**Background**
A model warship club fights on ponds: radio-controlled ships shoot balls through each other's thin sides, and hit ships flood and sink. A member wants the battleship Roma at 1:144. She is delivered for water trials; barrels and gun houses follow, so the muzzles stay capped and covered.

**Goals**
- Scale length 1,671 mm, beam 228 mm, floating at 67 mm draught; four screws and three rudders, like the ship.
- Cover 30.48 m in 24 s, and no faster.
- Carry five of the club's tested 4.5 mm cannons, 250 balls and 255 g of carbon dioxide. One turret trains at least 120 degrees each way from ahead.
- Fight for 15 minutes on a charge.
- When sunk, go down wholly, mark the spot in 6 m of water, and be recovered, dried and patched.
- Machinery survives hits from 2 m.

**Constraints**
- Club rules: a solid bow of at most 50.8 mm, measured from the stem at any height, and a solid stern of 25.4 mm. Ribs and deck edge are at most 9.5 mm thick. Elsewhere a ball must pierce the side down to 25.4 mm under the waterline.
- One pump outlet, of 3.2 mm bore at most. Rudders total 38.7 cm² at most.
- Gas at 10.3 bar at most. Gas and current are each shut off from open deck, out of every gun's arc.
- Fresh water, outdoors, up to 40 °C.
- Two ships a year, with materials and bought parts under €2,500 each. The maker is a one-person model workshop that can't pay for moulds and has no second pair of hands at assembly.

---

**What the water and the rules fix**

The draught sets the mass. At 67 mm, with a block coefficient of about 0.57, the hull displaces 1.671 × 0.228 × 0.067 × 0.57 = 0.0145 m³, so she must weigh 14.5 kg. Saving weight gains nothing by itself; where the weight sits matters more. I estimate a metacentric height of 29 mm with the batteries flat on the hold's floor.

The rules ask for a ship that is weak in its sides and strong everywhere else. A moulded glass hull with windows cut in it would do, but its plug and mould would be paid for by two hulls a year. I build a frame from flat sheet instead: 26 plywood ribs, 6 mm thick and 58 mm apart, on a plywood baseboard and two end keels. One person can glue it up, because slots and housings place the ribs.

The sides are 0.8 mm cedar. I draw every strake as part of a cone or cylinder, so a flat panel rolls onto the ribs without a mould. Every seam has a rib or a thin cedar stringer behind it, and a holed panel can be cut out and replaced. The deck edge is 3 mm of deck on 6 mm of sub-deck.

**Where the water goes**

Routed cedar fillers make the bottom and leave a channel 28 mm wide along the baseboard. The middle ribs arch 7 mm over it, so water from any hole there runs to one sump. The bottom is sheathed in glass and epoxy in one length, over all its seams.

The pump stands in the sump. Its 24 mm impeller at 11,500 rpm has a tip speed of 14.5 m/s, worth about 1 bar. Through the permitted 3.2 mm outlet I expect some 250 litres an hour. The hose climbs all the way to the deck, so it drains back and holds no plug of water. A water probe starts the pump without the receiver. The nylon pump bodies are printed from powder: moulds are ruled out, and the volute's duct turns a corner that a cutter hardly reaches.

**Sinking properly**

Air trapped in the bow could hold her up, so the jackstaff's socket stays open and an 8 mm hole in the sub-deck joins it to the bow. The after house stands loose round three cones, meant to release it at any trim, and pulls 8 m of line off a spool.

**Screws that need little power**

At 1.27 m/s I estimate 3 N of drag, under 4 W. Driving all four shafts would double the motors for nothing, so the inner two drive and the outer two trail. A 36 mm screw on the motor's own shaft at 12,400 rpm would want about six times the torque that it takes at 5,000. A 17-tooth brass pinion and a 42-tooth acetal wheel therefore gear it down by 2.47. The motor's 0.035 N m becomes about 0.08 N m at the screw. Cruising takes about 0.02: 1.5 N on a 40 mm pitch at half efficiency. The throttle's end point holds the speed to the rule.

The driven shafts are 3.1 mm stainless steel. Over the whole tube such a shaft would whirl below its top speed of 5,000 rpm, so a third bronze bush halves the span. Grease in the tube keeps the water out. Each drive motor has its own 10 A fuse, so one fouled screw leaves the other to bring her home.

**One servo for three rudders**

The blades come to 37 cm² even as full rectangles. In a screw race of 3.4 m/s they could feel 25 N; at 12 mm from the stocks that is 0.3 N m, against 0.6 rated and 0.9 peak from one metal-geared servo. A servo for each rudder would cost more and need aligning. One braced brass yoke links three 9 mm tillers, and its reamed holes and milled slots keep play down. About 0.7 degrees each way still remains at the main rudder, which I accept.

**Guns round their own pipes**

The second turret trains, because it stands above the first. The cannon's riser occupies its axis, so no servo can sit there. An aluminium spindle turns round the riser in two ball bearings, geared 2 to 1 from a servo beside it. The servo's 1.5 turns become 270 degrees. The 1.1 N m peak at the turret is far above what a 0.15 kg barrel and gun house ask: at 60 mm from the axis, with the ship heeled 20 degrees, about 0.03 N m. The first turret's gun and the three aft are fixed.

Gas runs from the bottle through a regulator, a deck valve and a brass manifold to five solenoid valves. A relief valve opens at 12 bar; the valves bear 17 and the nylon hose 23 at 40 °C.

**Lead, because she must weigh something**

A lithium pack of the same energy would save nearly 3 kg, which I would have to put back as ballast. Two sealed lead batteries of 6 V and 12 Ah are cheaper and already sit low. She draws 32 A in use. If such batteries yield half their 24 Ah at that rate, they last 12 / 32 h, or 22 minutes. About 1 kg of steel bar is fixed in the bottom, and eight steel discs on two studs trim her afloat.

Polycarbonate shields, 1 mm thick, stand clear inside the skin from rib 4 to rib 26. Long leads and gas hoses run inboard of them under the deck rim.

**Building and opening her**

Fillers, keels and end blocks go together on the baseboard first, then ribs, stringers, ballast, sole, the first electrics, shields and sub-decks. Shaft lines, steering, pump, guns, the other electrics and gas follow while the sides are open. The skin goes on late, then the decks. Four hatches with 18 screws give access; the main one carries the whole tower. Under it, two thumb screws free the batteries. The fixed guns must be lifted and slid to come out, because their magazines reach under the sub-deck.

**Check against the brief**

- Length and beam: met, 1,671 and 228 mm. Four screws and three rudders: met.
- Draught of 67 mm: to be tested, with the discs for correction.
- Speed: to be tested; the throttle limits it.
- Five cannons, 250 balls, 255 g of gas: met, by 50 balls in each magazine and a 9 oz bottle. Training: met, 135 degrees each way. Trained ahead, the ball passes only about 2 mm over the first hood. Muzzles capped and covered: met, by a safety cap on each and three hoods over the five.
- 15 minutes: to be tested.
- Sinking wholly: to be tested by sinking her once. Marking 6 m: met by 8 m of line; the release is to be tested. Recovery by that line isn't shown: its strength and its hold at both ends have to be worked out against her weight with water in her. Drying and patching: met by hatches, open channel and replaceable panels.
- Hits from 2 m on the machinery: to be tested.
- Solid bow about 46 mm (50.8 allowed), solid stern 25 mm (25.4), ribs 6 mm and deck edge 9 mm (9.5 each): met as drawn. Stern and deck edge have half a millimetre or less to spare, so block and plywood must be gauged before gluing.
- Pierceable side: the sill lies 26 mm under water as far aft as rib 21. Behind it the sill rises in steps with the run, to 6 mm above the water from rib 25 aft, so the rule's depth is missed there. Before release the windows there must go down to 25.4 mm under water, or to the bottom where that lies higher. How the lower fillers then hold the shaft struts and rudder tubes, and where the shields stand, has still to be worked out; the model doesn't have this change. The stringer is a cedar strip 3 mm high and less than 1 mm thick, meant to be pierced together with the skin. An aluminium one, 8 mm deep, would make a stiffer seam but stop a ball that meets it. Behind rib 21 it would lie only 1.5 mm below the deck edge, so no ball would pass between them either. Whether a ball pierces the cedar, alone and with the strip behind it, is to be tested.
- Rudder area: met, 37 of 38.7 cm². Pump outlet: drawn at 3.2 mm, right on the limit, so a printed one may come out too wide. Its bore must be drawn smaller by the printing tolerance, and each outlet gauged.
- Gas at 10.3 bar at most: not secured. The regulator's setting leaves nothing for its scatter, and the relief valve allows 12 bar if the regulator fails. Before release the relief valve must open by 10.3 bar, and the setting must come down until, with its scatter, it stays below the pressure at which that valve opens.
- Shut-offs on open deck, out of the arcs: met. From the second turret they bear over 170 degrees from ahead, and it stops at 135; the first gun fires to port, and the three aft fire astern, away from them.
- Fresh water and 40 °C: the gas hose's rating covers the heat; the rest is to be tested.
- Cost: not costed; materials and bought parts have to be priced against €2,500 a ship before release. The mould-free frame, lead batteries and one motor type for drive and pump serve it.

One more trade-off: the idle screws' tips run about 1 mm above the keel line, so ashore she needs a cradle. It is delivered with her: two plywood blocks, 30 mm high and padded with foam, stand on two battens and bear on the flat of her bottom under ribs 9 and 17. As loose gear it is left out of the model.

design.py (build123d, millimetres) builds the pieces and their assembly, and ends with product, the parts list, where each made piece names the folder of its shop programs. Its other words: bodies: what moves as one, the first standing still; joins: how the copies of a body hold; joints: a tree, each at 0 in the pose drawn; loops: pins that close a linkage; couples: gears, screws, belts and cables; cables: drawn only; order: each copy with the way it comes from, and how far; show: about six seconds of the product at work; along: threaded on before the wire is fixed; yearly: how many are made in a year; spec: the ratings, loads, sizes and flows of such a product; drives: what moves each axis; tools: tool points with their payload; balances: it walks, flies, swims or balances. Part 1 of 5:

FILE: design.py
"""Roma: a radio-controlled combat battleship at 1:144, as it runs its trials, without gun houses and barrels.

The stem head stands at y = 0; y runs aft, x to port, z up from the keel. Pieces that follow the hull's lines share this origin.
"""
from functools import cache
from itertools import pairwise
from math import acos, asin, cos, degrees, hypot, pi, radians, sin, sqrt, tan

from build123d import *


UP = (Align.CENTER, Align.CENTER, Align.MIN)
DOWN = (Align.CENTER, Align.CENTER, Align.MAX)
OUT = (Align.CENTER, Align.MIN, Align.CENTER)
PORT, STARBOARD = 1, -1
SIDES = (PORT, STARBOARD)

LENGTH, BEAM, DRAUGHT = 1671, 228, 67
DECK_Z, QUARTER_Z, CREASE_Z = 118, 104, 92
SHEER_Y, SHEER_R = 330, 3640  # the foredeck rises by 15 to the stem head
BOW_R, BOW_HALF, FLARE = 2600, 86, 0.2  # the bow's deck line, its half-breadth at the knuckle rib, and its lean
TUMBLEHOME = 0.07
ENTRY_R, WAIST_R, RUN_R = (2880, 3260), (4500, 5700), (2700, 1650)  # waterline radii at the skin's foot and at the crease
DECK_ENTRY_R = 4090  # with it the entry meets the bow's flare at every height
RUN_HEADING = 4.7  # where the waist turns into the run
STEM = [(0, 133), (68, 35), (86, 14), (110, 0)]  # y, z
BOW_BLOCK, STERN_BLOCK = 50, 25  # the solid ends that the rules allow
SILL_Z, FOOT_Z, FOOT_HALF = 41, 35, 107  # the windows end 26 under water and the skin laps 6 below them
BILGE_LEAN, FLAT_SHARE = 0.12, 0.7  # the bottom's section
COUNTER_RISE, FOOT_RISE = 60, 33  # of the keel and of the skin's foot, at the stern
SKIN, CEMENT, SEAM = 0.8, 0.15, 0.15
SKIN_Y = 48  # the skin's forward edge
FRAME = SKIN + CEMENT

# Frame
THIN_PLY, PLY, THICK_PLY, SLOT_PLAY = 3, 6, 9, 0.2
RIB_PITCH, RIB_COUNT, FIRST_RIB = 58, 26, 154
RIB_Y = {n: FIRST_RIB + (n - 1) * RIB_PITCH for n in range(1, RIB_COUNT + 1)}
KNUCKLE_Y, MID_Y, STEP_Y = RIB_Y[5] - PLY / 2, RIB_Y[13], RIB_Y[21] + PLY / 2
FOREFOOT_Y, RUN_Y, COUNTER_Y, STERN_Y = STEM[-1][0], RIB_Y[19] + PLY / 2, RIB_Y[25] - PLY / 2, LENGTH - STERN_BLOCK
RIB_WEB, RIB_LEG, RIB_TENON, KEEL_TENON, KNEE_Z = 11, 9, 7, 4, 52
BASE_HALF, CHANNEL_HALF, ARCH_Z, SHELF_Z, DADO, FLOOR_Z = 24, 14, 13, 15, 3, 20
BASE_LAP, BASE_R = 24, 12  # each end of the baseboard laps under a keel and two fillers
SHEATHING = "two plies of 170 g/m2 glass cloth in epoxy, in one length from stem to stern, up to the skin's foot"
SOLE_Z = FLOOR_Z + THICK_PLY
BILGE_WALL, DADO_END, CORNER_R = 15, 8, 4.5
LIMBER_R, LIMBERS = 2.5, {**dict.fromkeys((1, 2, 3, 4, 23, 24, 25, 26), 9), 20: 42}  # ribs that would dam the water, and how far out it passes
TERRACES = {19: SILL_Z, 21: 47, 22: 57, 23: 61, 24: 67, 25: 73}  # from each of these ribs aft, the sill's height
WIDE_WELL_Y, SHAFT_WELL_Y, SHAFT_WELL_HALF, SHAFT_WELL_Z = 1345, 1384, 38, 28
SERVO_WELL, SERVO_WELL_Z = (80, 24), 41
SKEG_Y = (1330, 1500)
STRINGER_W, STRINGER_T = 1, 3  # thin, as a ball is meant to pierce it together with the skin, which is to be tested
SHIELD_IN, SHIELD_T = 10, 1
STERN_SHIELD, TILLER_SHIELD = {21: 74, 24: 51}, {25: 42, 26: 30}  # the rib at each end, and how far out it stands there
BAY_RIBS, BAY_SHIELD_IN = (24, 25), 9.2  # the side tillers' bay, and how far its shield stands inside the skin's face
SUB_DECK_W, EAR_R, PANEL_Z = 28, 10, DECK_Z - THIN_PLY - PLY
BRACES = [(470, 510), (1076, 1130)]

# Decks
DECK_RIM, HATCH_GAP, HATCH_LEDGE = 16, 0.4, 8
FORE_HATCH, MAIN_HATCH, AFT_HATCH, STERN_HATCH = (334, 490), (490, 1122), (1122, 1296), (1332, 1606)
HATCH_SCREWS = {FORE_HATCH: [346, 480], MAIN_HATCH: [500, 914, 1112], AFT_HATCH: [1132, 1284], STERN_HATCH: [1344, 1594]}
SCREW_IN, INSERT_D, INSERT_PILOT = 9, 5.5, 4.8
STAFF_Y, STAFF_D = 94, 3.5  # the jackstaff's socket
BOW_VENT_D = 8  # through the sub-deck under the open socket, so that the bow's air escapes when she sinks
DECK_SEAM, SCRIBE = [(37, 225), (42, 300)], (0.5, 0.3)  # a scribed seam on each side of the foredeck; its width and depth
KNOB_Y, KNOB_D, KNOB_NECK, KNOB_H, KNOB_HEAD, KNOB_FOOT = 1345, 10, 6, 10, 3, 1.5  # a bollard to lift the stern hatch by, behind the deck's step
SEAT_D, SEAT_BORE, SEAT_SPIGOT = 95, 76, 84
A_Y, B_Y, X_Y = 424, 565, 1212  # the three turret seats
A_SEAT, B_SEAT, X_SEAT = 8, 29, 23

# Deckhouse
HOUSE_H, ROOF_T = 19, 1
ROOF_Z = DECK_Z + HOUSE_H + ROOF_T
HOUSE_PLAN = [(14, 659), (30, 667), (47, 692), (47, 700), (42, 707), (49, 721), (49, 923), (46, 926), (46, 1003), (39, 1005), (39, 1018)]
HOUSE_SCREW_Y, HOUSE_SCREW_Z = (795, 981), DECK_Z + 8
CLEAT, CLEAT_X = (16, 30, 16), 30
FLOAT_Y, FLOAT_HALF, FLOAT_WALL = (1022, 1106), 46, 9
SCUTTLE_Y, SCUTTLE_D = (1048, 1070, 1092), 3
PEG_D, PEG_L, FLOAT_PEG, FLOAT_PEGS = 6, 26, (12, 5, 6), [(25, 1040.5), (-25, 1040.5), (-25, 1087.5)]
SPOOL_AT, SPOOL_D, SPOOL_CORE, SPOOL_H, SPOOL_LIP, LINE_D = (-6, 1059), 24, 14, 12, 1.5, 0.5  # 8 m of line fill three quarters of it

# Tower, from the roof up
TOWER_Y, TOWER_DOWEL, DECKLET = 697, 8, 1.5
TOWER_FOOT_D = (50, 46)
WING_Z, BRIDGE_Z, WHEELHOUSE_TOP = 164, 181, 190
WING_PLAN = [(35, 662), (53, 678), (53, 690), (44, 696), (56, 702), (56, 714), (24, 724)]
WHEELHOUSE_HALF, WHEELHOUSE_Y = 16, (660, 674)
BRIDGE_PLAN = [(17, 670), (22, 677), (22, 706), (12, 721)]
BRIDGE_DECKS = (198, 212.5, 221.5)
MULLION_D, MULLION_PITCH, MULLIONS, SIDE_MULLION_Y = 1.5, 5, 6, (681, 688)  # flutes between the windows of the two upper bridges
CONNING_Y, CONNING_W, CONNING_TOP = (677, 713), 29, 237
LOWER_FINDER = [(24, 244), (31, 249), (35, 263)]  # diameter and top of the neck, the collar and the drum
UPPER_FINDER = [(27, 266.5), (37, 284)]
FINDER_ARM, FINDER_ARM_Y, UPPER_ARM_H = (54, 13), 708, 8
DIRECTOR_D, DIRECTOR_BAR, DIRECTOR_CAP_D, TOWER_TOP = 20, (46, 12, 9), 24, 300

# Funnels: sections as z, forward end, after end and half-breadth
FORE_FUNNEL = [(ROOF_Z, 768, 838, 18), (151, 776, 837, 16.5), (166, 780, 837, 16), (219, 782, 836, 15)]
AFT_FUNNEL = [(ROOF_Z, 876, 976, 19.5), (151, 877, 957, 18), (166, 878, 942, 16.5), (205, 879, 939, 15.5)]
BRIM_LIP, BRIM_T, CAP_IN, CAP_RAKE, CAP_ROUND, FORE_CAP_H, AFT_CAP_H = 1.5, 2, 1, 7, 4.5, 12, 10
FUNNEL_PEGS = {"fore": (795, 820), "aft": (895, 925)}
CASING_HALF, CASING_TOP = 13, 167

# After tower
MAST_Y, MAST_D, MAST_TOP, MAST_ROUND = 1006, 5.5, 238, 0.6
MAST_L = MAST_TOP - DECK_Z + THIN_PLY
POST = [(18, 163), (28, 179)]
PLATFORM_Y, PLATFORM_W, PLATFORM_Z = (978, 1036), 40, (191, 197)
LOCKER, LOCKER_Y = (14, 18, 12), 1023

# Hoods on the cannon heads: sections as z, middle x, width and length
A_HOOD = [(126, 0, 42, 40), (145, 4, 34, 35), (151, 5, 24, 25)]
B_HOOD = [(145, -7, 42, 36), (164, -10, 33, 32), (168, -11, 28, 26)]
X_HOOD = [(141, 0, 54, 40), (154, 0, 56, 40), (159, 0, 48, 30)]
TRAY_D, TRAY_T, A_TRAY_W = SEAT_BORE - 2, 2, 44  # a tray steadies its risers in the seat
TRAY_SLOT, TRAY_SLOT_R, TRAY_SLOTS = (13, 2.5), 30, (65, 115, 245, 295)  # the after tray's drains
HOOD_PLAY, HOOD_SCREW_L, HOOD_INSERT = 0.3, 8, (4, 4)

# Shaft lines, with places counted aft from the end of each tube
SHAFT_RAKE, SHAFT_D, SHAFT_BORE, SHAFT_FLAT = 3, 3.1, 3.175, 0.3
INNER_END, OUTER_END = (28, 1535, 28.5), (56, 1468, 19.7)
TUBE_D, TUBE_WALL, INNER_TUBE, OUTER_TUBE, TUBE_HOLE = 7, 0.5, 283, 183, 7.1
BUSH_D, BUSH_L, BUSH_FLANGE, END_PLAY = TUBE_D - 2 * TUBE_WALL - 0.05, 9, 1, 0.2
GREASER_D, GREASER_L, GREASER_LAND, GREASE_BORE, NIPPLE_S, GREASE_FLAT = 11, 12, 6, 4.2, 8.5, 0.6
GREASER_TOP = GREASER_L + BUSH_L - BUSH_FLANGE
COLLAR_D, COLLAR_L = 11, 7
HUB_D, HUB_L, HUB_SCREW_S, BLADE_S, BLADE_ROOT = 9.5, 16, 3, 9, 2.8
PROPELLER_D, BLADE_W, BLADE_T, BLADE_ANGLE, BLADES = 36, 15, 1.5, 27, (90, 210, 330)
SLEEVE_D, SLEEVE_L, STRUT_S, STRUT_T, STRUT_W = 9.5, 14, -11, 2, 10
STRUT_H = {INNER_END: 22, OUTER_END: 19}
MODULE, PINION_TEETH, WHEEL_TEETH, BACKLASH = 0.8, 17, 42, 0.12
GEAR_CENTRES = MODULE * (PINION_TEETH + WHEEL_TEETH) / 2
MOTOR_S, MOUNT_T, MOUNT_L, MOUNT_DROP = -389, 3, 32, 26
MOUNT_SPAN, MOUNT_TOP, MOUNT_LUG, MOUNT_LUG_X, MOUNT_SCREWS = (-18, 40), 19, 11, 15, (-13, 35)
PINION_S, PINION_W, PINION_L, PINION_HUB = 4.5, 7, 13, 11
WHEEL_S, WHEEL_W, WHEEL_HUB, WHEEL_BOSS, WHEEL_SCREW_S = 5, 6, 19, 5, 16
WHEEL_PLAY = 0.4  # to each bearing, as the mount's legs are bent, not machined
LAYSHAFT_D, LAYSHAFT_L, COUPLING_D, COUPLING_L, COUPLING_GRIP = 3, 45, 11, 44, 12
BEARING_D, BEARING_SEAT, BEARING_W, BEARING_FLANGE = 10, 9.99, 4, 1
BED_Y, BED_HALF = (1144, 1176), 70
MOTOR_D, MOTOR_L, MOTOR_BOSS, MOTOR_HOLES, MOTOR_SHAFT_D, MOTOR_SHAFT_L = 36, 50, 13, 25, 3.17, 17  # a 540 can

# Steering
MAIN_RUDDER_AT, SIDE_RUDDER_AT = (0, 1588), (45, 1503)
MAIN_BLADE, SIDE_BLADE = (12, 36, 44), (7, 17, 34)  # ahead of the stock, behind it, deep: 37 cm2 in all
RUDDER_T, RUDDER_FOOT, STOCK_IN, HELM = 1.5, 9, 24, 45
STOCK_D, STOCK_BORE, STOCK_FLAT, RUDDER_TUBE_D, RUDDER_TUBE_TOP = 4, 4.03, 0.5, 6, 79
TILLER_L, TILLER_W, TILLER_TIP, TILLER_T, PIVOT_D, PIVOT_BORE, PIVOT_L = 9, 11, 7, 6, 4, 4.03, 2
YOKE_T, YOKE_W, YOKE_BAR, YOKE_EYE, YOKE_SLOT, YOKE_SPREAD = 1.5, 8, 9, 11, 1.6, 32
TILLER_Z = RUDDER_TUBE_TOP + END_PLAY
SERVO, SERVO_LUG_Z, SERVO_LUG_T, SERVO_HOLES, SERVO_OFFSET = (40, 20, 38), 27, 2.5, (48, 10), 10  # a standard servo case
SERVO_Y, SERVO_TRAY = 1405, (64, 40, 12)
RELIEF, RELIEF_Z, RELIEF_PLAY = (3, 4, 5), 6, 0.3  # the strain relief of a servo's lead, low on the end of its case
SERVO_Z = TERRACES[22] + SERVO_TRAY[2] - SERVO_LUG_Z

# Second turret's training gear
TRAIN_MODULE, TRAIN_PINION, TRAIN_WHEEL, TRAIN_Z, TRAIN_W = 1, 24, 48, 106, 6
TRAIN_HUB, TRAIN_HUB_L, SPLINE_ROOT, SPLINE_BORE = 31, 14, 5.55, 5.5
GUARD_D, GUARD_T, GUARD_SCREWS = SEAT_BORE - 4, 2, [(side * 11.5, 0) for side in SIDES]
TRAIN_CENTRES = TRAIN_MODULE * (TRAIN_PINION + TRAIN_WHEEL) / 2
FRAME_Z, FRAME_T, HOUSING_D, HOUSING_H = 86, 6, 28, 18
FRAME_POSTS, FRAME_POST_D = [(17, -13), (-54, -25), (-18, 41)], 12
FRAME_PLAN = [(26, -21), (18, 12), (-10, 49), (-55, 49), (-63, -34)]
RACE_BORE, RACE_D, RACE_W = 12, 21, 5  # bearing 6801
RACE_SEAT, RACE_JOURNAL = RACE_D + 0.04, RACE_BORE + 0.01  # room for epoxy outside, k6 inside
SPINDLE_D, SPINDLE_BORE = 16, 7

# Cannons and gas
RISER_D, TEE, TIERS, FOOT_SCREWS, FOOT_T, INLET_Z = 6.35, 12, (18, 34, 50), (19, 27), 3, 9
MAGAZINE_L, FOLD_Y, LOADING_CAP_Y = 88, 16, 60  # from the riser, for 50 balls: the lower tiers' reach, the upper fold and the cap
PISTON_D, PISTON_L, PISTON_Z, PISTON_STROKE = 6, 8, 6, 5.5
HEAD, HEAD_SHANK_D, HEAD_SHANK_L, SNOUT_D, SNOUT_L = 11, 10, 12, 8, 8
A_HEAD_Z, B_HEAD_Z, X_HEAD_Z = 128, 150, 142  # trained ahead, the second gun clears the first hood
X_GUNS, X_TURNS = (-14, 0, 14), (0, 180, 0)  # the middle magazine points forward, so that each loading cap has finger room
BOTTLE_END, BOTTLE_RAKE, BOTTLE_D, BOTTLE_L, SHOULDER_L, NECK_L = (43, 797, 64), 4, 64, 150, 28, 32
REGULATOR_D, REGULATOR_L, RELIEF_PORT = 28, 48, (15, 31)  # the relief valve stands on the low-pressure side
FORK_Y, FORK_W, NECK_D = 613.5, 44, 26
CRADLE_Y, CRADLE_W, CRADLE_TENON, STRAP_Y, STRAP_W, STRAP_SPAN = (660, 776), 56, 20, (703, 752), 20, 44
MANIFOLD_AT, MANIFOLD, GALLERY_D, GALLERY_THREAD, GALLERY_X = (-32, 418), (25, 120, 16), 9, 8, -4
VALVE_PITCH, VALVE_COUNT, VALVE_D, VALVE_H, VALVE_HEX = 22, 5, 16, 34, (12, 6)  # each valve turns in with its lead, and takes a spanner under its neighbours' coils
MANIFOLD_SCREWS = [(8.5, 6), (8.5, MANIFOLD[1] - 6)]
SAFETY_AT, SWITCH_AT, BUSHING_D, BUSHING_L, TOGGLE_HOLE = (68, 1090), (60, 1136), 12, 9, 19  # gas and current are shut off on open deck, out of every gun's arc
TOGGLE_Z, TOGGLE_THROW, TOGGLE_L = 6, 30, 16
SAFETY_BODY, SAFETY_PORTS, SWITCH_BODY, SWITCH_STUDS, STUD_L = (18, 20, 22), (-11, -5), (30, 22, 16), (18, 10), 6

# Pump
PUMP_Y, PUMP_Z, PUMP_D, PUMP_FLOOR, PUMP_H, PUMP_RIM = 1053, 9.5, 42, 2, 20, 3
SUMP, SUMP_Z = (70, 46), 9
SEAL_D, SEAL_W, SEAL_Z, WEEP_D, BALANCE_D, BALANCE_R = 8, 3, 12.2, 2.5, 2, 8
CHAMBER_D, CHAMBER_H, CHAMBER_AT, INTAKE_D, THROAT = 28, 11, (-1, 0.5), 14, 6
PRIMING_D, PRIMING_Z, PRIMING_MOUTH = 1, 7.5, (3, 6)  # it lets the chamber's air out, and passes about 17 litres an hour
IMPELLER_D, IMPELLER_EYE, IMPELLER_DISC, IMPELLER_HUB, IMPELLER_GAP = 24, 9, 1, (11, 6), 0.5
VANES, VANE_T, VANE_H, VANE_LEAN = 5, 1.5, 3, 12
PUMP_SCREWS, PUMP_EARS, PUMP_PORT, PUMP_SPIGOT, MOTOR_SCREW_Z = (18, 31), [(side * 30, -9) for side in SIDES], (-25, 9), (1.5, 1), 13.5
SCREEN, OUTLET_AT, OUTLET_D, OUTLET_HOLE, OUTLET_BORE = (26, 39, 0.5), (-42, 1304), 7, 7.5, 3.2
BARB_TIP, BARB_D, BARB_NECK, BARB_BORE, BARB_L = 5.6, 7, 6.2, 4, 10  # for hose of 6 mm bore
HOSE_D, HOSE_KNEE_Z, HOSE_RISE, ELBOW_R, ELBOW_DROP = 8, 80, 4, 9, 4  # from its knee over the pump the hose climbs all the way, and drains back
HANGER_AT, HANGER_W, HANGER_TENON = (-28, 1108), 20, 10
PROBE_Z = 14.5  # the probe's tips: the pump starts with its vanes under water, as the water reaches the hold's floor

# Electrics and ballast
BATTERY, BATTERY_Y, BATTERY_GAP, TERMINAL_X = (151, 95, 50), 914, 30, 60
BATTERY_RIBS, BRIDGE, BRIDGE_POST_AT, BRIDGE_POST_D = (13, 15), (88, 140), (30, BATTERY_Y), 8
TERMINAL, BOOT_WALL, BOOT_SLEEVE, BOOT_LEAN = (14, 6, 6), 1.2, 10, 17  # each terminal lies wholly in a boot, whose sleeve goes on over the lead's insulation
POST_THREAD, BATTERY_PLAY, PAD, PAD_Y = 10, 0.75, (60, 30), 48  # a battery's case varies by 1
FENCE, STUD_INSERT, STUD_PILOT, STUD_CLEAR = (40, 7), (7, 8), 6, 4.5
FUSE, FUSE_BLADES = (5.1, 19.1, 12.3), (1, 15, 6.5)  # a regular blade fuse, ISO 8820-3
HOLDER, HOLDER_Y, XT60, XT60_Y, XT60_NOSE, POLE_PITCH = (10, 30, 14), 17, (16, 16, 8), -37, 8, 7.2  # on each battery's top, from its middle
MOTOR_FUSE_X = 29  # under the after brace, each fuse standing out into the aft hatch's opening
FUSE_BLOCK_AT, FUSE_BLOCK, FUSE_PITCH = (55, 1050), (34, 42, 14), 10
STRIP_AT, STRIP, WAYS, WAY_PITCH, STRIP_LUG = (-63, 1053), (12, 40, 14), 5, 8, 24
RELAY_AT, RELAY, ESC_AT, ESC = (-46, 1043), (16, 24, 26), (0, 1099), (36, 38, 24)
BOX_AT, BOX, BOX_WALL, BOX_FLANGE, BOX_FLANGE_T = (-38, 702), (62, 100, 72), 2.5, 7, 8
FOAM_T, FOAM_SET, LID_T, LID_INSERT = 3, 2, 4, (4.5, 8)  # the inserts stand proud, and stop the lid at the foam's set height
GLAND_D, GLAND_FLATS, GLAND_L, GLAND_THREAD, GLAND_Z = 20, 24, 28, 8, 44  # M20 x 1.5
MAIN, BRANCH = 4, 3.4  # silicone wire of 4 and 2.5 mm2
LEAD_D, LEADS, LEAD_CIRCLE = 3, 6, 8  # each gland's seal has a hole for each of six round leads
BOX_LUGS, LID_SCREWS = [(20, -62), (20, 62), (-28, 62)], [(side * 33.5, y) for side in SIDES for y in (-52.5, 0, 52.5)]
RECEIVER, RECEIVER_Z = (14, 47, 25), 42
BOARD, BOARD_Z, BOARD_HOLES = (52, 66, 1.6), 9, (44, 58)
PLUGS = {"supply": (-10, 26), "relay": (4, 26), "probe": (8.5, 1), "receiver": (21.5, 5.25)}  # on the board
VALVE_PLUGS = [(8.7 * k, -21) for k in range(-2, 3)]
AERIAL_AT, PROBE_AT = (-28, 741), (0, 1129)
PROBE_LEAD_X, PROBE_LEAD_Z = -22, 44  # the probe's lead drops beside the middle magazine and passes under it
SOLE_Y, SOLE_IN, GUN_BED_Y, GUN_BED_HALF = (KNUCKLE_Y, RIB_Y[18] + PLY / 2), 13, (1178, RIB_Y[20] - PLY / 2 - SLOT_PLAY), 26
BILGE_SLOT_W = 18  # the sole is open over the water channel, to clear and dry it
BILGE_SLOTS = [(392, 414), (460, 496), (508, 529), (576, 612), (624, 670), (682, 728), (740, 786), (808, 844), (856, 896), (932, 960), (972, 1018)]
BALLAST, BALLAST_BAYS = (38, 50, FLOOR_Z - SHELF_Z), {PORT: (5, 6), STARBOARD: (5, 6, 7, 8, 9, 10)}  # beside the channel; more to starboard, against the bottle
BOW_BALLAST, BOW_BALLAST_AT = (54, 45, 20), (-15, RIB_Y[3] + RIB_PITCH / 2)
TRIM_AT, TRIM_D, TRIM_T, TRIM_COUNT, TRIM_STUD_L = (28, 362), 38, 5, 4, 40  # discs on two studs set trim and list afloat, and make way for barrels and gun houses
LANE_IN, LANE_Z, LOOM_Z, CLIP = 7, 100, SOLE_Z + GLAND_Z, (14, 10, 16)
CLIPS = {PORT: [(y, LANE_Z) for y in (700, 880, 1000)], STARBOARD: [(y, z) for y in (880, 1000) for z in (LANE_Z, LOOM_Z)] + [(700, LANE_Z)]}
CLEAR, PILOT, SMALL_CLEAR, SMALL_PILOT = 3.4, 2.1, 2.6, 1.6  # for M3 and 2.9 screws, and for 2.2 screws


# ---------------------------------------------------------------- hull lines

def waterline(z, inset=0):
    """The port side at height z from the knuckle aft: three arcs as centre x, centre y, radius, first and last heading."""
    t = (min(z, CREASE_Z) - FOOT_Z) / (CREASE_Z - FOOT_Z)
    half = FOOT_HALF + (BEAM / 2 - FOOT_HALF) * t - TUMBLEHOME * max(z - CREASE_Z, 0)
    entry, waist, run = (low + (high - low) * t for low, high in (ENTRY_R, WAIST_R, RUN_R))
    entry += (DECK_ENTRY_R - ENTRY_R[1]) * max(z - CREASE_Z, 0) / (DECK_Z - CREASE_Z)
    a = radians(RUN_HEADING)
    return [(half - entry, MID_Y, entry - inset, -12, 0), (half - waist, MID_Y, waist - inset, 0, RUN_HEADING),
            (half - waist + (waist - run) * cos(a), MID_Y + (waist - run) * sin(a), run - inset, RUN_HEADING, 23)]


def bow_line(z, inset=0):
    """The same ahead of the knuckle, where one arc moves outward as it rises."""
    chord = hypot(BOW_HALF, RIB_Y[5])
    a = asin(BOW_HALF / chord) + asin(chord / 2 / BOW_R)
    return [(FLARE * (z - DECK_Z) - BOW_R * cos(a), BOW_R * sin(a), BOW_R - inset, -20, -6)]


def half_breadth(y, z, inset=FRAME, line=None):
    arcs = (line or (bow_line if y < KNUCKLE_Y else waterline))(z, inset)
    cx, cy, r = next((arc for arc in arcs if y <= arc[1] + arc[2] * sin(radians(arc[4]))), arcs[-1])[:3]
    return cx + sqrt(r ** 2 - (y - cy) ** 2)


def snug_half(y, low, high, line=waterline):
    """A square edge fits the leaning side over its whole height."""
    return min(half_breadth(y, z, FRAME, line) for z in (low, high))


def deck_z(y):
    return QUARTER_Z if y > STEP_Y else DECK_Z + SHEER_R - sqrt(SHEER_R ** 2 - max(SHEER_Y - y, 0) ** 2)


def run_share(y):
    return (1 - cos(pi * min(max(y - RUN_Y, 0) / (STERN_Y - RUN_Y), 1))) / 2


def keel_z(y):
    return COUNTER_RISE * run_share(y)


def foot_z(y):
    return FOOT_Z + FOOT_RISE * run_share(y) ** 1.5


def sill_z(n):
    return max([SILL_Z] + [z for rib, z in TERRACES.items() if rib <= n])


def hold_half(y):
    return half_breadth(y, FOOT_Z, FRAME + BILGE_WALL, waterline)


def hatch_half(y, inset=DECK_RIM):
    return half_breadth(y, min(deck_z(y), DECK_Z) - THIN_PLY, inset, waterline)


def hatch_screws(*hatches):
    return [(side * round(hatch_half(y, DECK_RIM + SCREW_IN)), y) for hatch in hatches for y in HATCH_SCREWS[hatch] for side in SIDES]


def plan(width, *ys):
    """A face about the centre line, whose sides are arcs through width(y) from each y to the next."""
    with BuildSketch() as face:
        with BuildLine():
            for side in SIDES:
                for a, b in pairwise(ys):
                    ThreePointArc(*[(side * width(y), y) for y in (a, (a + b) / 2, b)])
            for y in (ys[0], ys[-1]):
                Line((-width(y), y), (width(y), y))
        make_face()
    return face.sketch


def breaks(y0, y1, at=(MID_Y, RIB_Y[21])):
    return [y0, *[y for y in at if y0 + 30 < y < y1 - 30], y1]


def polygon(points, radius=0):
    """A face through the points, its corners rounded."""
    with BuildSketch() as face:
        area = sum(a[0] * b[1] - b[0] * a[1] for a, b in pairwise([*points, points[0]]))
        Polygon(*(points if area > 0 else points[::-1]), align=None)
        if radius:
            fillet(face.vertices(), radius)
    return face.sketch


def both_sides(points):
    return [*points, *[(-x, y) for x, y in reversed(points)]]


def band(arcs, inner_arcs, z):
    """The face at height z between two chains of arcs."""
    def spot(arc, heading):
        return arc[0] + arc[2] * cos(radians(heading)), arc[1] + arc[2] * sin(radians(heading))
    with BuildSketch(Plane.XY.offset(z)) as face:
        with BuildLine():
            for arc in arcs + inner_arcs:
                ThreePointArc(spot(arc, arc[3]), spot(arc, (arc[3] + arc[4]) / 2), spot(arc, arc[4]))
            Line(spot(arcs[0], arcs[0][3]), spot(inner_arcs[0], arcs[0][3]))
            Line(spot(arcs[-1], arcs[-1][4]), spot(inner_arcs[-1], arcs[-1][4]))
        make_face()
    return face.sketch


def sheer_slab(top, thickness):
    """The side view of a sheet that lies top under the upper deck's face."""
    with BuildSketch(Plane.YZ) as face:
        with BuildLine():
            ends = []
            for drop in (top, top + thickness):
                bow = [(y, deck_z(y) - drop) for y in (-10, SHEER_Y / 2, SHEER_Y)]
                ThreePointArc(*bow)
                Line(bow[-1], (LENGTH, DECK_Z - drop))
                ends.append((bow[0], (LENGTH, DECK_Z - drop)))
            for a, b in zip(*ends):
                Line(a, b)
        make_face()
    return face.sketch


def handed(part, side):
    with BuildPart() as piece:
        add(part)
        if side == STARBOARD:
            mirror(about=Plane.YZ, mode=Mode.REPLACE)
    return piece.part


def shaft_plane(end, side):
    """Z runs aft along the shaft from the end of its tube, Y up and X to starboard."""
    return Plane((side * end[0], *end[1:]), (-1, 0, 0), (0, cos(radians(SHAFT_RAKE)), -sin(radians(SHAFT_RAKE))))


def strut_foot(end, side=PORT):
    return shaft_plane(end, side).from_local_coords((0, SLEEVE_D / 2, STRUT_S))



def base_plan():
    """The baseboard's outline, and that of its rebate in the fillers."""
    with BuildSketch() as face:
        with Locations((0, (KNUCKLE_Y + RUN_Y) / 2)):
            RectangleRounded(2 * BASE_HALF, RUN_Y - KNUCKLE_Y + 2 * BASE_LAP, BASE_R)
    return face.sketch


@cache
def bottom_body(y0, y1, inner, line=waterline):
    """The port half of the bottom from x = inner outward: flat, turn of the bilge, and the landing of the skin."""
    count = max(round((y1 - y0) / 35), 4)
    with BuildPart() as body:
        for y in (y0 + (y1 - y0) * k / count for k in range(count + 1)):
            keel, foot, top = keel_z(y), foot_z(y), foot_z(y) + 20
            side = half_breadth(y, foot, line=line)
            corner = side - BILGE_LEAN * (foot - keel)
            flat = PLY / 2 + FLAT_SHARE * (corner - PLY / 2)
            with BuildSketch(Plane.XZ.offset(-y)):
                with BuildLine():
                    Bezier((flat, keel), (corner, keel), (side, foot))
                    Polyline((side, foot), (half_breadth(y, top, line=line), top), (inner, top), (inner, keel), (flat, keel))
                make_face()
        loft()
    return body.part


@cache
def make_fore_filler(side):
    with BuildPart() as filler:
        add(bottom_body(FOREFOOT_Y, KNUCKLE_Y, PLY / 2, bow_line))
        split(bisect_by=Plane.XY.offset(SILL_Z), keep=Keep.BOTTOM)
        extrude(base_plan(), PLY, both=True, mode=Mode.SUBTRACT)
    return handed(filler.part, side)


@cache
def make_mid_filler(side):
    with BuildPart() as filler:
        add(bottom_body(KNUCKLE_Y, RUN_Y, CHANNEL_HALF))
        split(bisect_by=Plane.XY.offset(SILL_Z), keep=Keep.BOTTOM)
        with BuildSketch(Plane.XY.offset(SHELF_Z)):  # the hold
            add(plan(hold_half, KNUCKLE_Y - 5, MID_Y, RUN_Y + 5))
        extrude(amount=SILL_Z, mode=Mode.SUBTRACT)
        with BuildSketch(Plane.XY.offset(SHELF_Z - DADO)):  # a housing for each rib
            for y in (RIB_Y[n] for n in range(5, 20)):
                with Locations((0, y)):
                    RectangleRounded(2 * (hold_half(y) - DADO_END), PLY + SLOT_PLAY, 2.5)
        extrude(amount=DADO, mode=Mode.SUBTRACT)
        with BuildSketch(Plane.XY.offset(SUMP_Z)):  # the pump's sump
            with Locations((0, PUMP_Y)):
                RectangleRounded(*SUMP, 11)
        extrude(amount=SHELF_Z, mode=Mode.SUBTRACT)
        extrude(base_plan(), PLY, both=True, mode=Mode.SUBTRACT)
    return handed(filler.part, side)


@cache
def make_aft_filler(side):
    with BuildPart() as filler:
        add(bottom_body(RUN_Y, COUNTER_Y, PLY / 2))
        extrude(base_plan(), PLY, both=True, mode=Mode.SUBTRACT)
        for n, z in TERRACES.items():
            with Locations((0, min([RIB_Y[k] - PLY / 2 for k in TERRACES if k > n] + [LENGTH]), z)):
                Box(BEAM, LENGTH, DECK_Z, align=(Align.CENTER, Align.MAX, Align.MIN), mode=Mode.SUBTRACT)
        with BuildSketch(Plane.XY.offset(FLOOR_Z)) as wide_well:
            add(plan(hold_half, RUN_Y - 10, WIDE_WELL_Y))
            fillet(wide_well.vertices().group_by(Axis.Y)[-1], CORNER_R)
        extrude(amount=DECK_Z, mode=Mode.SUBTRACT)
        with BuildSketch(Plane.XY.offset(SHAFT_WELL_Z)):
            with Locations((0, SHAFT_WELL_Y)):
                RectangleRounded(2 * SHAFT_WELL_HALF, RIB_PITCH, CORNER_R, align=(Align.CENTER, Align.MAX))
        with BuildSketch(Plane.XY.offset(SERVO_WELL_Z)):
            with Locations((0, SERVO_Y)):
                RectangleRounded(*SERVO_WELL, CORNER_R)
        extrude(amount=DECK_Z, mode=Mode.SUBTRACT)
        for end, length in ((INNER_END, INNER_TUBE), (OUTER_END, OUTER_TUBE)):
            with Locations(shaft_plane(end, PORT)):
                Cylinder(TUBE_HOLE / 2, length, align=DOWN, mode=Mode.SUBTRACT)
            with BuildSketch(Plane.XY.offset(strut_foot(end).Z)):  # mortise for the strut
                with Locations((end[0], strut_foot(end).Y)):
                    SlotCenterToCenter(STRUT_W, STRUT_T + 0.1, rotation=90)
            extrude(amount=STRUT_H[end], mode=Mode.SUBTRACT)
        with Locations(SIDE_RUDDER_AT):
            Cylinder((RUDDER_TUBE_D + 0.1) / 2, DECK_Z, align=UP, mode=Mode.SUBTRACT)
    return handed(filler.part, side)


@cache
def make_counter():
    with BuildPart() as counter:
        add(bottom_body(COUNTER_Y, STERN_Y, 0))
        split(bisect_by=Plane.XY.offset(sill_z(RIB_COUNT)), keep=Keep.BOTTOM)
        mirror(about=Plane.YZ)
        with Locations(MAIN_RUDDER_AT):
            Cylinder((RUDDER_TUBE_D + 0.1) / 2, DECK_Z, align=UP, mode=Mode.SUBTRACT)
    return counter.part


@cache
def make_bow_block(side):
    """One cheek of the solid bow, routed from plywood layers."""
    with BuildPart() as cheek:
        for z in (-5, STEM[0][1] + 5):
            add(band(bow_line(z, FRAME), bow_line(z, 2 * BOW_BLOCK), z).faces())
        loft(ruled=True)
        with BuildSketch(Plane.YZ):
            with BuildLine():
                top = deck_z(BOW_BLOCK) - THIN_PLY
                head = (STEM[0][0] + 2, deck_z(2) - THIN_PLY)
                ThreePointArc(*STEM[1:])
                Polyline(STEM[-1], (FOREFOOT_Y, SILL_Z), (BOW_BLOCK, top - 2 * PLY), (BOW_BLOCK, top))
                ThreePointArc((BOW_BLOCK, top), (BOW_BLOCK / 2, deck_z(BOW_BLOCK / 2) - THIN_PLY), head)
                Line(head, STEM[1])
            make_face()
        extrude(amount=BEAM, dir=(1, 0, 0), mode=Mode.INTERSECT)
    return handed(cheek.part, side)


def stern_plan(z, inset, y0=STERN_Y, tip=LENGTH):
    """The round of the stern, from y0 aft."""
    y1 = STERN_Y + PLY
    a, b = ((half_breadth(y, z, inset), y) for y in (y0, y1))
    with BuildSketch() as face:
        with BuildLine():
            Polyline((-b[0], y1), (-a[0], y0), a, b)
            ThreePointArc(b, (0, tip - inset), (-b[0], y1))
        make_face()
    return face.sketch


@cache
def make_stern_block():
    top, foot = QUARTER_Z - THIN_PLY, foot_z(STERN_Y)
    with BuildPart() as block:
        with BuildSketch(Plane.XY.offset(keel_z(STERN_Y))):
            add(stern_plan(foot, FRAME + 6, tip=LENGTH - 3))
        with BuildSketch(Plane.XY.offset(foot)):
            add(stern_plan(foot, FRAME, tip=LENGTH - 2))
        for z in (CREASE_Z, top):
            with BuildSketch(Plane.XY.offset(z)):
                add(stern_plan(z, FRAME))
        loft(ruled=True)
    return block.part


# ---------------------------------------------------------------- frame

def make_baseboard():
    with BuildPart() as board:
        extrude(base_plan(), PLY)
    return board.part


def make_fore_keel():
    """Flat: X is the ship's y, Y its z. A tenon stands in each rib, and its heel laps over the baseboard."""
    heel = KNUCKLE_Y - BASE_LAP
    with BuildPart() as keel:
        with BuildSketch():
            add(polygon([(FOREFOOT_Y, 0), (heel, 0), (heel, PLY), (KNUCKLE_Y, PLY), (KNUCKLE_Y, SILL_Z), (FOREFOOT_Y, SILL_Z)]))
            with Locations([(RIB_Y[n], SILL_Z) for n in range(1, 5)]):
                Rectangle(2 * PLY, 2 * KEEL_TENON)
        extrude(amount=PLY)
    return keel.part


def make_aft_keel():
    """Flat, as the fore keel. It stands out of the run as a skeg."""
    heel, servo_end = RUN_Y + BASE_LAP, SERVO_Y + SERVO_WELL[1] / 2
    with BuildPart() as keel:
        with BuildSketch():
            add(polygon([(RUN_Y, PLY), (heel, PLY), (heel, 0), (SKEG_Y[0], 0), (SKEG_Y[1], keel_z(SKEG_Y[1]) - 3), (COUNTER_Y, keel_z(COUNTER_Y)), (COUNTER_Y, sill_z(24)),
                         (RIB_Y[24] - PLY / 2, sill_z(24)), (RIB_Y[24] - PLY / 2, sill_z(23)), (RIB_Y[23] - PLY / 2, sill_z(23)), (RIB_Y[23] - PLY / 2, sill_z(22)),
                         (servo_end, sill_z(22)), (servo_end, SERVO_WELL_Z), (SHAFT_WELL_Y, SERVO_WELL_Z), (SHAFT_WELL_Y, SHAFT_WELL_Z),
                         (WIDE_WELL_Y, SHAFT_WELL_Z), (WIDE_WELL_Y, FLOOR_Z), (RUN_Y, FLOOR_Z)]))
            for n in range(20, 25):
                top = (FLOOR_Z if n == 20 else sill_z(n)) + KEEL_TENON
                with Locations((RIB_Y[n] - PLY / 2, top)):
                    Rectangle(2 * PLY, top - keel_z(RIB_Y[n]) - 4, align=(Align.MIN, Align.MAX))
        extrude(amount=PLY)
    return keel.part


def across(n, width, pick=min):
    """The lesser, or greater, of a width at a rib's two faces."""
    return pick(width(RIB_Y[n] + d) for d in (-PLY / 2, PLY / 2))


def stringer_inner(y):
    return half_breadth(y, CREASE_Z, FRAME + STRINGER_W, waterline)


def rib_top(n):
    return deck_z(RIB_Y[n] + PLY / 2) - THIN_PLY


def rib_heights(n):
    """The waterlines at which a rib is traced, from under it to over it."""
    belt = [sill_z(n) + (CREASE_Z - sill_z(n)) * k / 3 for k in range(3)]
    return [0, *belt, *[CREASE_Z + (DECK_Z - CREASE_Z) * k / 4 for k in range(7)]]


def rib_edge(n, y):
    """The port side's frame line at y."""
    return [(half_breadth(y, z, FRAME, bow_line if y < RIB_Y[5] else waterline), z) for z in rib_heights(n)]


def rib_blank(n):
    """X athwartships, Y up. Its port half is traced from the keel, up the outside and down the inside."""
    y, sill, top = RIB_Y[n], sill_z(n), rib_top(n)
    outer = lambda z, pick=min: across(n, lambda y: half_breadth(y, z), pick)
    side = lambda low, high: [(outer(z, max) + 0.1, z) for z in (low, *[z for z in rib_heights(n) if n >= 5 and low + 1 < z < high - 1], high)]
    hold = across(n, hold_half) - SLOT_PLAY if 5 <= n <= 20 else 0
    notch = (PLY + SLOT_PLAY) / 2
    if 5 <= n <= 19:  # housed in the fillers, and arched over the water channel
        tab = hold - DADO_END - 3
        points = [(CHANNEL_HALF, ARCH_Z), (CHANNEL_HALF, SHELF_Z - DADO), (tab, SHELF_Z - DADO), (tab, SHELF_Z), (hold, SHELF_Z), (hold, sill)]
    elif n == 20:
        points = [(notch, FLOOR_Z + KEEL_TENON), (notch, FLOOR_Z), (hold, FLOOR_Z), (hold, sill)]
    else:
        points = [(notch, sill + KEEL_TENON), (notch, sill)] if n < 25 else []
    if n >= 5:
        low, high, back = CREASE_Z - STRINGER_T / 2, CREASE_Z + STRINGER_T / 2 + 0.1, across(n, stringer_inner) - 0.1
        points += side(sill, low) + [(back, low), (back, high)] + side(high, top)
    else:
        points += side(sill, top)
    if n != 21:
        points += [(outer(top) - RIB_TENON, top), (outer(top) - RIB_TENON, top - PLY)]
    shield = across(n, lambda y: half_breadth(y, FOOT_Z, FRAME + SHIELD_IN, waterline), max) if n >= 5 else 0
    if hold:
        floor = FLOOR_Z if n < 20 else SOLE_Z
        leg = BATTERY[0] / 2 + BATTERY_PLAY if n in BATTERY_RIBS else hold - RIB_LEG
        points += [(shield, top - PLY), (shield, KNEE_Z), (leg + 4, KNEE_Z), (leg, KNEE_Z - 4), (leg, floor + 3), (leg - 3, floor)]
    elif n != 21:
        web = RIB_WEB + (4 if n > 21 else 0)
        points += [(outer(top - PLY) - web, top - PLY), (outer(sill + 14) - web, sill + 14), (outer(sill + 14) - web - 5, sill + RIB_LEG)]
    with BuildSketch() as blank:
        add(polygon(both_sides(points)))
        if n in LIMBERS:
            with Locations([(x * LIMBERS[n], FLOOR_Z if n == 20 else sill) for x in SIDES]):
                Circle(LIMBER_R, mode=Mode.SUBTRACT)
        if n == 20:  # a brace for each driven shaft's tube, whose inboard end is bonded into it with thickened epoxy
            z = INNER_END[2] + (INNER_END[1] - y) * tan(radians(SHAFT_RAKE))
            with Locations([(x * INNER_END[0], z) for x in SIDES]):
                Circle(TUBE_D + 0.5)
                Rectangle(2 * TUBE_D + 1, z - FLOOR_Z, align=(Align.CENTER, Align.MAX))
                Circle(TUBE_D / 2 + 0.25, mode=Mode.SUBTRACT)
        if n == 21:  # a closed frame, whose beam is the face of the deck step
            window = [(shield, sill + RIB_LEG), (shield, QUARTER_Z - THIN_PLY - PLY)]
            add(polygon(both_sides(window), CORNER_R), mode=Mode.SUBTRACT)
    return blank.sketch


def make_rib(n):
    """Flat, its after face on z = 0. Its edges are bevelled to the lines, so that the skin lies on their whole width."""
    with BuildPart() as rib:
        extrude(rib_blank(n), PLY, dir=(0, 0, 1))
        for z in (0, PLY):
            with BuildSketch(Plane.XY.offset(z)):
                add(polygon(both_sides(rib_edge(n, RIB_Y[n] + PLY / 2 - z))))
        loft(ruled=True, mode=Mode.INTERSECT)
    return rib.part


@cache
def make_stringer():
    """It backs the seam between belt and strake. Port side up; the same piece, turned over, lies to starboard."""
    outer = lambda y: snug_half(y, CREASE_Z - STRINGER_T / 2, CREASE_Z + STRINGER_T / 2) + 0.1
    with BuildPart() as stringer:
        with BuildSketch():
            add(plan(outer, *breaks(KNUCKLE_Y, STERN_Y)))
            add(plan(stringer_inner, *breaks(KNUCKLE_Y, STERN_Y)), mode=Mode.SUBTRACT)
            split(bisect_by=Plane.YZ)
        extrude(amount=STRINGER_T)
    return stringer.part


def sub_deck_cuts(ribs, hatches):
    """Openings under the hatches, less their braces and screw ears, and a notch for each rib's tenon."""
    y0, y1 = hatches[0][0] + HATCH_LEDGE, hatches[-1][1] - HATCH_LEDGE
    with BuildSketch() as cuts:
        add(plan(lambda y: hatch_half(y, SUB_DECK_W), *breaks(y0, y1)))
        for a, b in BRACES:
            with Locations((0, (a + b) / 2)):
                Rectangle(BEAM, b - a, mode=Mode.SUBTRACT)
        with Locations((SWITCH_AT[0] - SWITCH_BODY[0] / 2, SWITCH_AT[1])):  # a shelf for the main switch
            RectangleRounded(BEAM / 2, SWITCH_BODY[1] + 2, CORNER_R, align=(Align.MIN, Align.CENTER), mode=Mode.SUBTRACT)
        with Locations(hatch_screws(*hatches)):
            Circle(EAR_R, mode=Mode.SUBTRACT)
            Circle(INSERT_PILOT / 2)
        for n in ribs:
            root = across(n, lambda y: half_breadth(y, rib_top(n))) - RIB_TENON - 0.1
            with Locations([(side * (root + 10), RIB_Y[n]) for side in SIDES]):
                Rectangle(20, PLY + (4 if n < 4 else 1) * SLOT_PLAY)
    return cuts.sketch


def sub_deck_plan():
    with BuildSketch() as face:
        add(plan(lambda y: half_breadth(y, deck_z(y) - THIN_PLY - PLY, FRAME, bow_line), BOW_BLOCK + 0.6, RIB_Y[5]))
        add(plan(lambda y: snug_half(y, PANEL_Z, PANEL_Z + PLY), RIB_Y[5], RIB_Y[9], MID_Y, STEP_Y - PLY))
        add(sub_deck_cuts(range(1, 21), [FORE_HATCH, MAIN_HATCH, AFT_HATCH]), mode=Mode.SUBTRACT)
        with Locations(HANGER_AT):
            Rectangle(HANGER_TENON + SLOT_PLAY, PLY + SLOT_PLAY, mode=Mode.SUBTRACT)
        for at, d in ((SAFETY_AT, BUSHING_D + 0.2), (SWITCH_AT, BUSHING_D + 0.2), (OUTLET_AT, OUTLET_HOLE), ((0, STAFF_Y), BOW_VENT_D)):
            with Locations(at):
                Circle(d / 2, mode=Mode.SUBTRACT)
    return face.sketch


def sheered(face, top, thickness):
    with BuildPart() as sheet:
        extrude(face, 2 * DECK_Z, dir=(0, 0, 1))
        extrude(sheer_slab(top, thickness), BEAM, both=True, mode=Mode.INTERSECT)
    return sheet.part


@cache
def make_sub_deck():
    return sheered(sub_deck_plan(), THIN_PLY, PLY)


@cache
def make_stern_sub_deck():
    with BuildPart() as deck:
        with BuildSketch():
            add(plan(lambda y: half_breadth(y, QUARTER_Z - THIN_PLY), STEP_Y, STERN_Y))
            add(sub_deck_cuts(range(22, RIB_COUNT + 1), [STERN_HATCH]), mode=Mode.SUBTRACT)
            with Locations((0, SIDE_RUDDER_AT[1] - TILLER_L / 2)):  # reach to the side tillers
                RectangleRounded(2 * SIDE_RUDDER_AT[0] + TILLER_W + 2, TILLER_L + TILLER_W + 3, 3, mode=Mode.SUBTRACT)
        extrude(amount=PLY)
    return deck.part


def shield_line(inset=0):
    return waterline(FOOT_Z, FRAME + SHIELD_IN + 0.1 + inset)


def shield_profile():
    """It stands on the ribs' knees, with a tongue down to the sill in each bay."""
    y0, y1, top = RIB_Y[4] + PLY / 2 + 1, STEP_Y - PLY - 1, PANEL_Z
    with BuildSketch(Plane.YZ) as profile:
        add(polygon([(y0, KNEE_Z), (y1, KNEE_Z), (y1, top), (y0, top)]))
        with Locations([(RIB_Y[n] + RIB_PITCH / 2, KNEE_Z) for n in range(4, 21)]):
            Rectangle(RIB_PITCH - PLY - 4, 2 * (KNEE_Z - SILL_Z - 1))
    return profile.sketch


@cache
def make_shield(side):
    with BuildPart() as shield:
        extrude(band(shield_line(), shield_line(SHIELD_T), 0), DECK_Z, dir=(0, 0, 1))
        extrude(shield_profile(), BEAM, dir=(1, 0, 0), mode=Mode.INTERSECT)
    return handed(shield.part, side)


def shield_ends(shield, side=PORT):
    (fore, x0), (aft, x1) = shield.items()
    return Vector(side * x0, RIB_Y[fore] + PLY / 2 + SLOT_PLAY), Vector(side * x1, RIB_Y[aft] - PLY / 2 - SLOT_PLAY)


def make_flat_shield(shield):
    """Beside the steering gear, from rib to rib: X aft along it, Y the ship's z. It stands on the sill of each bay."""
    (fore, aft), (a, b) = shield, shield_ends(shield)
    along = lambda y: (y - a.Y) / (b - a).normalized().Y
    top, points = QUARTER_Z - THIN_PLY - PLY, [(0, sill_z(fore))]
    for n in range(fore + 1, aft):
        near, far, over = along(RIB_Y[n] - PLY / 2 - 1), along(RIB_Y[n] + PLY / 2 + 1), sill_z(n) + RIB_LEG + 6
        points += [(near, sill_z(n - 1)), (near, over), (far, over), (far, sill_z(n))]
    with BuildPart() as plate:
        with BuildSketch():
            add(polygon(points + [(along(b.Y), sill_z(aft - 1)), (along(b.Y), top), (0, top)]))
        extrude(amount=SHIELD_T / 2, both=True)
    return plate.part


def bay_shield_corners(side=PORT):
    """Along the sill from rib to rib, and back at the crease, so that no ball passes between it and the sub-deck."""
    fore, aft = RIB_Y[BAY_RIBS[0]] + PLY / 2 + SLOT_PLAY, RIB_Y[BAY_RIBS[1]] - PLY / 2 - SLOT_PLAY
    low, high = sill_z(BAY_RIBS[0]) + SEAM, CREASE_Z
    return [Vector(side * half_breadth(y, z, BAY_SHIELD_IN + SHIELD_T / 2), y, z) for y, z in ((fore, low), (aft, low), (aft, high), (fore, high))]


def bay_shield_plane(side=PORT):
    a, b, _, d = bay_shield_corners(side)
    return Plane(a, b - a, (b - a).cross(d - a))

def make_bay_shield():
    """It leans with the ship's side, which leaves the side tiller its swing."""
    corners = [bay_shield_plane().to_local_coords(corner) for corner in bay_shield_corners()]
    with BuildPart() as plate:
        with BuildSketch():
            add(polygon([(corner.X, corner.Y) for corner in corners]))
        extrude(amount=SHIELD_T / 2, both=True)
    return plate.part



PANELS = {  # line, lowest and highest waterline, first and last y; every seam has a rib or the stringer behind it
    "bow": (bow_line, FOOT_Z - 1, STEM[0][1], SKIN_Y, RIB_Y[5] - SEAM),
    "fore belt": (waterline, FOOT_Z - 1, CREASE_Z, RIB_Y[5], MID_Y - SEAM),
    "waist belt": (waterline, FOOT_Z - 1, CREASE_Z, MID_Y, RIB_Y[21] - SEAM),
    "stern belt": (waterline, FOOT_Z - 1, CREASE_Z, RIB_Y[21], STERN_Y + PLY),
    "fore strake": (waterline, CREASE_Z, DECK_Z, RIB_Y[5], MID_Y - SEAM),
    "waist strake": (waterline, CREASE_Z, DECK_Z, MID_Y, STEP_Y),
    "stern strake": (waterline, CREASE_Z, DECK_Z, STEP_Y + SEAM, STERN_Y + PLY),
}


def panel_profile(name):
    line, low, high, y0, y1 = PANELS[name]
    with BuildSketch(Plane.YZ) as profile:
        with BuildLine():
            if name == "bow":
                top = [(y, deck_z(y) - THIN_PLY - 0.2) for y in (SHEER_Y, (y0 + SHEER_Y) / 2, y0)]
                Polyline(top[-1], (y0, DRAUGHT), (STEM[1][0] + 3, FOOT_Z), (y1, FOOT_Z), (y1, top[0][1]), top[0])
                ThreePointArc(*top)
            elif high == CREASE_Z:
                foot = [(y, foot_z(y)) for y in (y0 + (y1 - y0) * k / 16 for k in range(17))]
                Spline(*foot) if y1 > RUN_Y else Line(foot[0], foot[-1])
                Polyline(foot[0], (y0, high - SEAM / 2), (y1, high - SEAM / 2), foot[-1])
            else:
                top = deck_z(y1) - THIN_PLY - 0.1
                Polyline((y0, low + SEAM / 2), (y1, low + SEAM / 2), (y1, top), (y0, top), close=True)
        make_face()
    return profile.sketch


@cache
def make_panel(name, side):
    line, low, high = PANELS[name][:3]
    with BuildPart() as panel:
        loft([band(line(z), line(z, SKIN), z) for z in (low, high)], ruled=True)
        extrude(panel_profile(name), BEAM, dir=(1, 0, 0), mode=Mode.INTERSECT)
    return handed(panel.part, side)


# ---------------------------------------------------------------- decks

def deck_plan():
    edge = lambda y: half_breadth(y, deck_z(y) - THIN_PLY, 0) + 0.3 * (y < KNUCKLE_Y)
    with BuildSketch() as face:
        add(plan(edge, 0, KNUCKLE_Y, MID_Y, STEP_Y))
        fillet(face.vertices().group_by(Axis.Y)[0], 2.5)
        add(plan(hatch_half, *breaks(FORE_HATCH[0], AFT_HATCH[1])), mode=Mode.SUBTRACT)
        with Locations(OUTLET_AT):
            Circle(OUTLET_HOLE / 2, mode=Mode.SUBTRACT)
        with Locations((0, STAFF_Y)):
            Circle(STAFF_D / 2, mode=Mode.SUBTRACT)
    return face.sketch


def deck_seams():
    return [[(side * x, y) for x, y in DECK_SEAM] for side in SIDES]


@cache
def make_upper_deck():
    with BuildPart() as deck:
        add(sheered(deck_plan(), 0, THIN_PLY))
        for seam in deck_seams():
            line = polygon(shifted((-SCRIBE[0] / 2, 0), seam) + shifted((SCRIBE[0] / 2, 0), seam[::-1]))
            add(sheered(line, -1, 1 + SCRIBE[1]), mode=Mode.SUBTRACT)
    return deck.part


def make_stern_deck():
    with BuildPart() as deck:
        with BuildSketch():
            add(plan(lambda y: half_breadth(y, QUARTER_Z - THIN_PLY, 0), STEP_Y + 0.1, STERN_Y))
            add(stern_plan(QUARTER_Z - THIN_PLY, 0))
            add(plan(hatch_half, *STERN_HATCH), mode=Mode.SUBTRACT)
        extrude(amount=THIN_PLY)
    return deck.part


def hatch(span, holes=()):
    with BuildPart() as plate:
        with BuildSketch():
            add(plan(lambda y: hatch_half(y, DECK_RIM + HATCH_GAP), *breaks(span[0] + HATCH_GAP, span[1] - HATCH_GAP)))
            for at, d in holes:
                with Locations(at):
                    Circle(d / 2, mode=Mode.SUBTRACT)
        extrude(amount=THIN_PLY)
        with Locations([(x, y, THIN_PLY) for x, y in hatch_screws(span)]):
            CounterSinkHole(CLEAR / 2, 3.4, counter_sink_angle=90)
    return plate.part


def make_fore_hatch():
    return hatch(FORE_HATCH, [((0, A_Y), SEAT_SPIGOT + 0.2)])


def make_main_hatch():
    pegs = [(at, PEG_D + 0.1) for at in FLOAT_PEGS + [SPOOL_AT]]
    return hatch(MAIN_HATCH, [((0, B_Y), SEAT_SPIGOT + 0.2), (SAFETY_AT, TOGGLE_HOLE), (AERIAL_AT, 10),
                              ((0, TOWER_Y), TOWER_DOWEL + 0.1), ((0, MAST_Y), MAST_D + 0.1), *pegs])


def make_aft_hatch():
    return hatch(AFT_HATCH, [((0, X_Y), SEAT_SPIGOT + 0.2), (SWITCH_AT, TOGGLE_HOLE)])


def make_stern_hatch():
    return hatch(STERN_HATCH, [((0, KNOB_Y), PEG_D + 0.1)])


def make_knob():
    head = KNOB_H - KNOB_HEAD
    return turned((PEG_D, -THIN_PLY), (PEG_D, 0), (KNOB_D, 0), (KNOB_D, KNOB_FOOT), (KNOB_NECK, KNOB_FOOT), (KNOB_NECK, head), (KNOB_D, head), (KNOB_D, KNOB_H))


def make_seat(height):
    with BuildPart() as seat:
        Cylinder(SEAT_D / 2, height, align=UP)
        Cylinder(SEAT_SPIGOT / 2, THIN_PLY - 0.2, align=DOWN)
        Hole(SEAT_BORE / 2)
        chamfer(seat.edges().group_by(Axis.Z)[-1] + seat.edges().group_by(Axis.Z)[0], 0.5)
    return seat.part



def funnel_pegs(*names):
    return [(0, y) for name in names for y in FUNNEL_PEGS[name]]


def house_holes():
    return [((0, TOWER_Y), TOWER_DOWEL + 0.1), ((0, MAST_Y), MAST_D + 0.1)] + [(at, PEG_D + 0.1) for at in funnel_pegs("fore", "aft")]


def cleat_places():
    return [(side * CLEAT_X, y) for y in HOUSE_SCREW_Y for side in SIDES]


def house_screw_planes():
    """On the deckhouse's side, Z outward."""
    wall = lambda y: max(x for x, at in HOUSE_PLAN if at > y)
    return [Plane((side * wall(y), y, HOUSE_SCREW_Z), (0, 0, 1), (side, 0, 0)) for y in HOUSE_SCREW_Y for side in SIDES]


def house_plan():
    with BuildSketch() as face:
        add(polygon(both_sides(HOUSE_PLAN), 2.1))
        for at, d in house_holes():
            with Locations(at):
                Circle(d / 2, mode=Mode.SUBTRACT)
    return face.sketch


def make_deckhouse():
    with BuildPart() as house:
        with BuildSketch():
            add(house_plan())
            with Locations([(side * (CLEAT_X - 2), y) for side in SIDES for y in (HOUSE_SCREW_Y[0] - 10, HOUSE_SCREW_Y[1] - 32)]):  # room for cleats and aerial
                RectangleRounded(CLEAT[0] + 4.2, 104, CORNER_R, mode=Mode.SUBTRACT)
        extrude(amount=HOUSE_H)
        with Locations([Pos(0, 0, -DECK_Z) * Location(plane) for plane in house_screw_planes()]):
            CounterSinkHole(CLEAR / 2, 3.1, 14, 90)
    return house.part


def make_roof():
    with BuildPart() as roof:
        extrude(house_plan(), ROOF_T)
    return roof.part


def make_cleat():
    with BuildPart() as cleat:
        Box(*CLEAT, align=UP)
        with Locations(Plane.YZ.offset(CLEAT[0] / 2) * Pos(0, HOUSE_SCREW_Z - DECK_Z)):
            Hole(PILOT / 2)
    return cleat.part


def make_float():
    """The after house lies loose on its pegs, and floats off on its line when the ship sinks."""
    length = FLOAT_Y[1] - FLOAT_Y[0]
    with BuildPart() as house:
        with BuildSketch():
            with Locations((0, sum(FLOAT_Y) / 2)):
                RectangleRounded(2 * FLOAT_HALF, length, 1.6)
                RectangleRounded(2 * (FLOAT_HALF - FLOAT_WALL - 5), length - 2 * FLOAT_WALL - 5, CORNER_R, mode=Mode.SUBTRACT)
        extrude(amount=HOUSE_H)
        with Locations([Plane((side * FLOAT_HALF, y, HOUSE_H - 6), (0, 0, 1), (side, 0, 0)) for side in SIDES for y in SCUTTLE_Y]):
            Hole(SCUTTLE_D / 2, 3)
    return house.part


def make_float_roof():
    with BuildPart() as roof:
        with BuildSketch():
            with Locations((0, sum(FLOAT_Y) / 2)):
                RectangleRounded(2 * FLOAT_HALF, FLOAT_Y[1] - FLOAT_Y[0], 1.6)
        extrude(amount=ROOF_T)
    return roof.part


def make_dowel(d, length):
    with BuildPart() as dowel:
        Cylinder(d / 2, length, align=UP)
    return dowel.part


def make_float_peg():
    """A cone, which lets the float go at any trim. Glued down by its shoulder; the spigot only places it."""
    with BuildPart() as peg:
        Cone(FLOAT_PEG[0] / 2, FLOAT_PEG[1] / 2, FLOAT_PEG[2], align=UP)
        Cylinder(PEG_D / 2, THIN_PLY, align=DOWN)
    return peg.part


def make_tower_dowel():
    return make_dowel(TOWER_DOWEL, UPPER_FINDER[-1][1] + 7 - DECK_Z + THIN_PLY)


def make_mast():
    with BuildPart() as mast:
        Cylinder(MAST_D / 2, MAST_L, align=UP)
        fillet(mast.edges().group_by(Axis.Z)[-1], MAST_ROUND)
    return mast.part


def make_tower_foot():
    with BuildPart() as foot:
        Cone(TOWER_FOOT_D[0] / 2, TOWER_FOOT_D[1] / 2, WING_Z - ROOF_Z, align=UP)
        Hole((TOWER_DOWEL + 0.1) / 2)
    return foot.part


def about_tower(points):
    return [(x, y - TOWER_Y) for x, y in points]


def tier(*levels):
    """A tower level about its dowel, from (face, height) pairs that lie one on the other."""
    with BuildPart() as level:
        z = 0
        for face, height in levels:
            with BuildSketch(Plane.XY.offset(z)):
                add(face)
            extrude(amount=height)
            z += height
        Hole((TOWER_DOWEL + 0.1) / 2)
    return level.part


def disc(d, arm=False):
    with BuildSketch() as face:
        Circle(d / 2)
        if arm:
            with Locations((0, FINDER_ARM_Y - TOWER_Y)):
                RectangleRounded(*FINDER_ARM, 1)
            fillet([corner for corner in face.vertices() if corner.Y > 0 and abs(hypot(corner.X, corner.Y) - d / 2) < 0.01], 3.1)  # the cutter's round
    return face.sketch


def bridge_plan(grow=0):
    with BuildSketch() as face:
        add(polygon(about_tower(both_sides(BRIDGE_PLAN)), 5))
        if grow:
            offset(amount=grow)
    return face.sketch
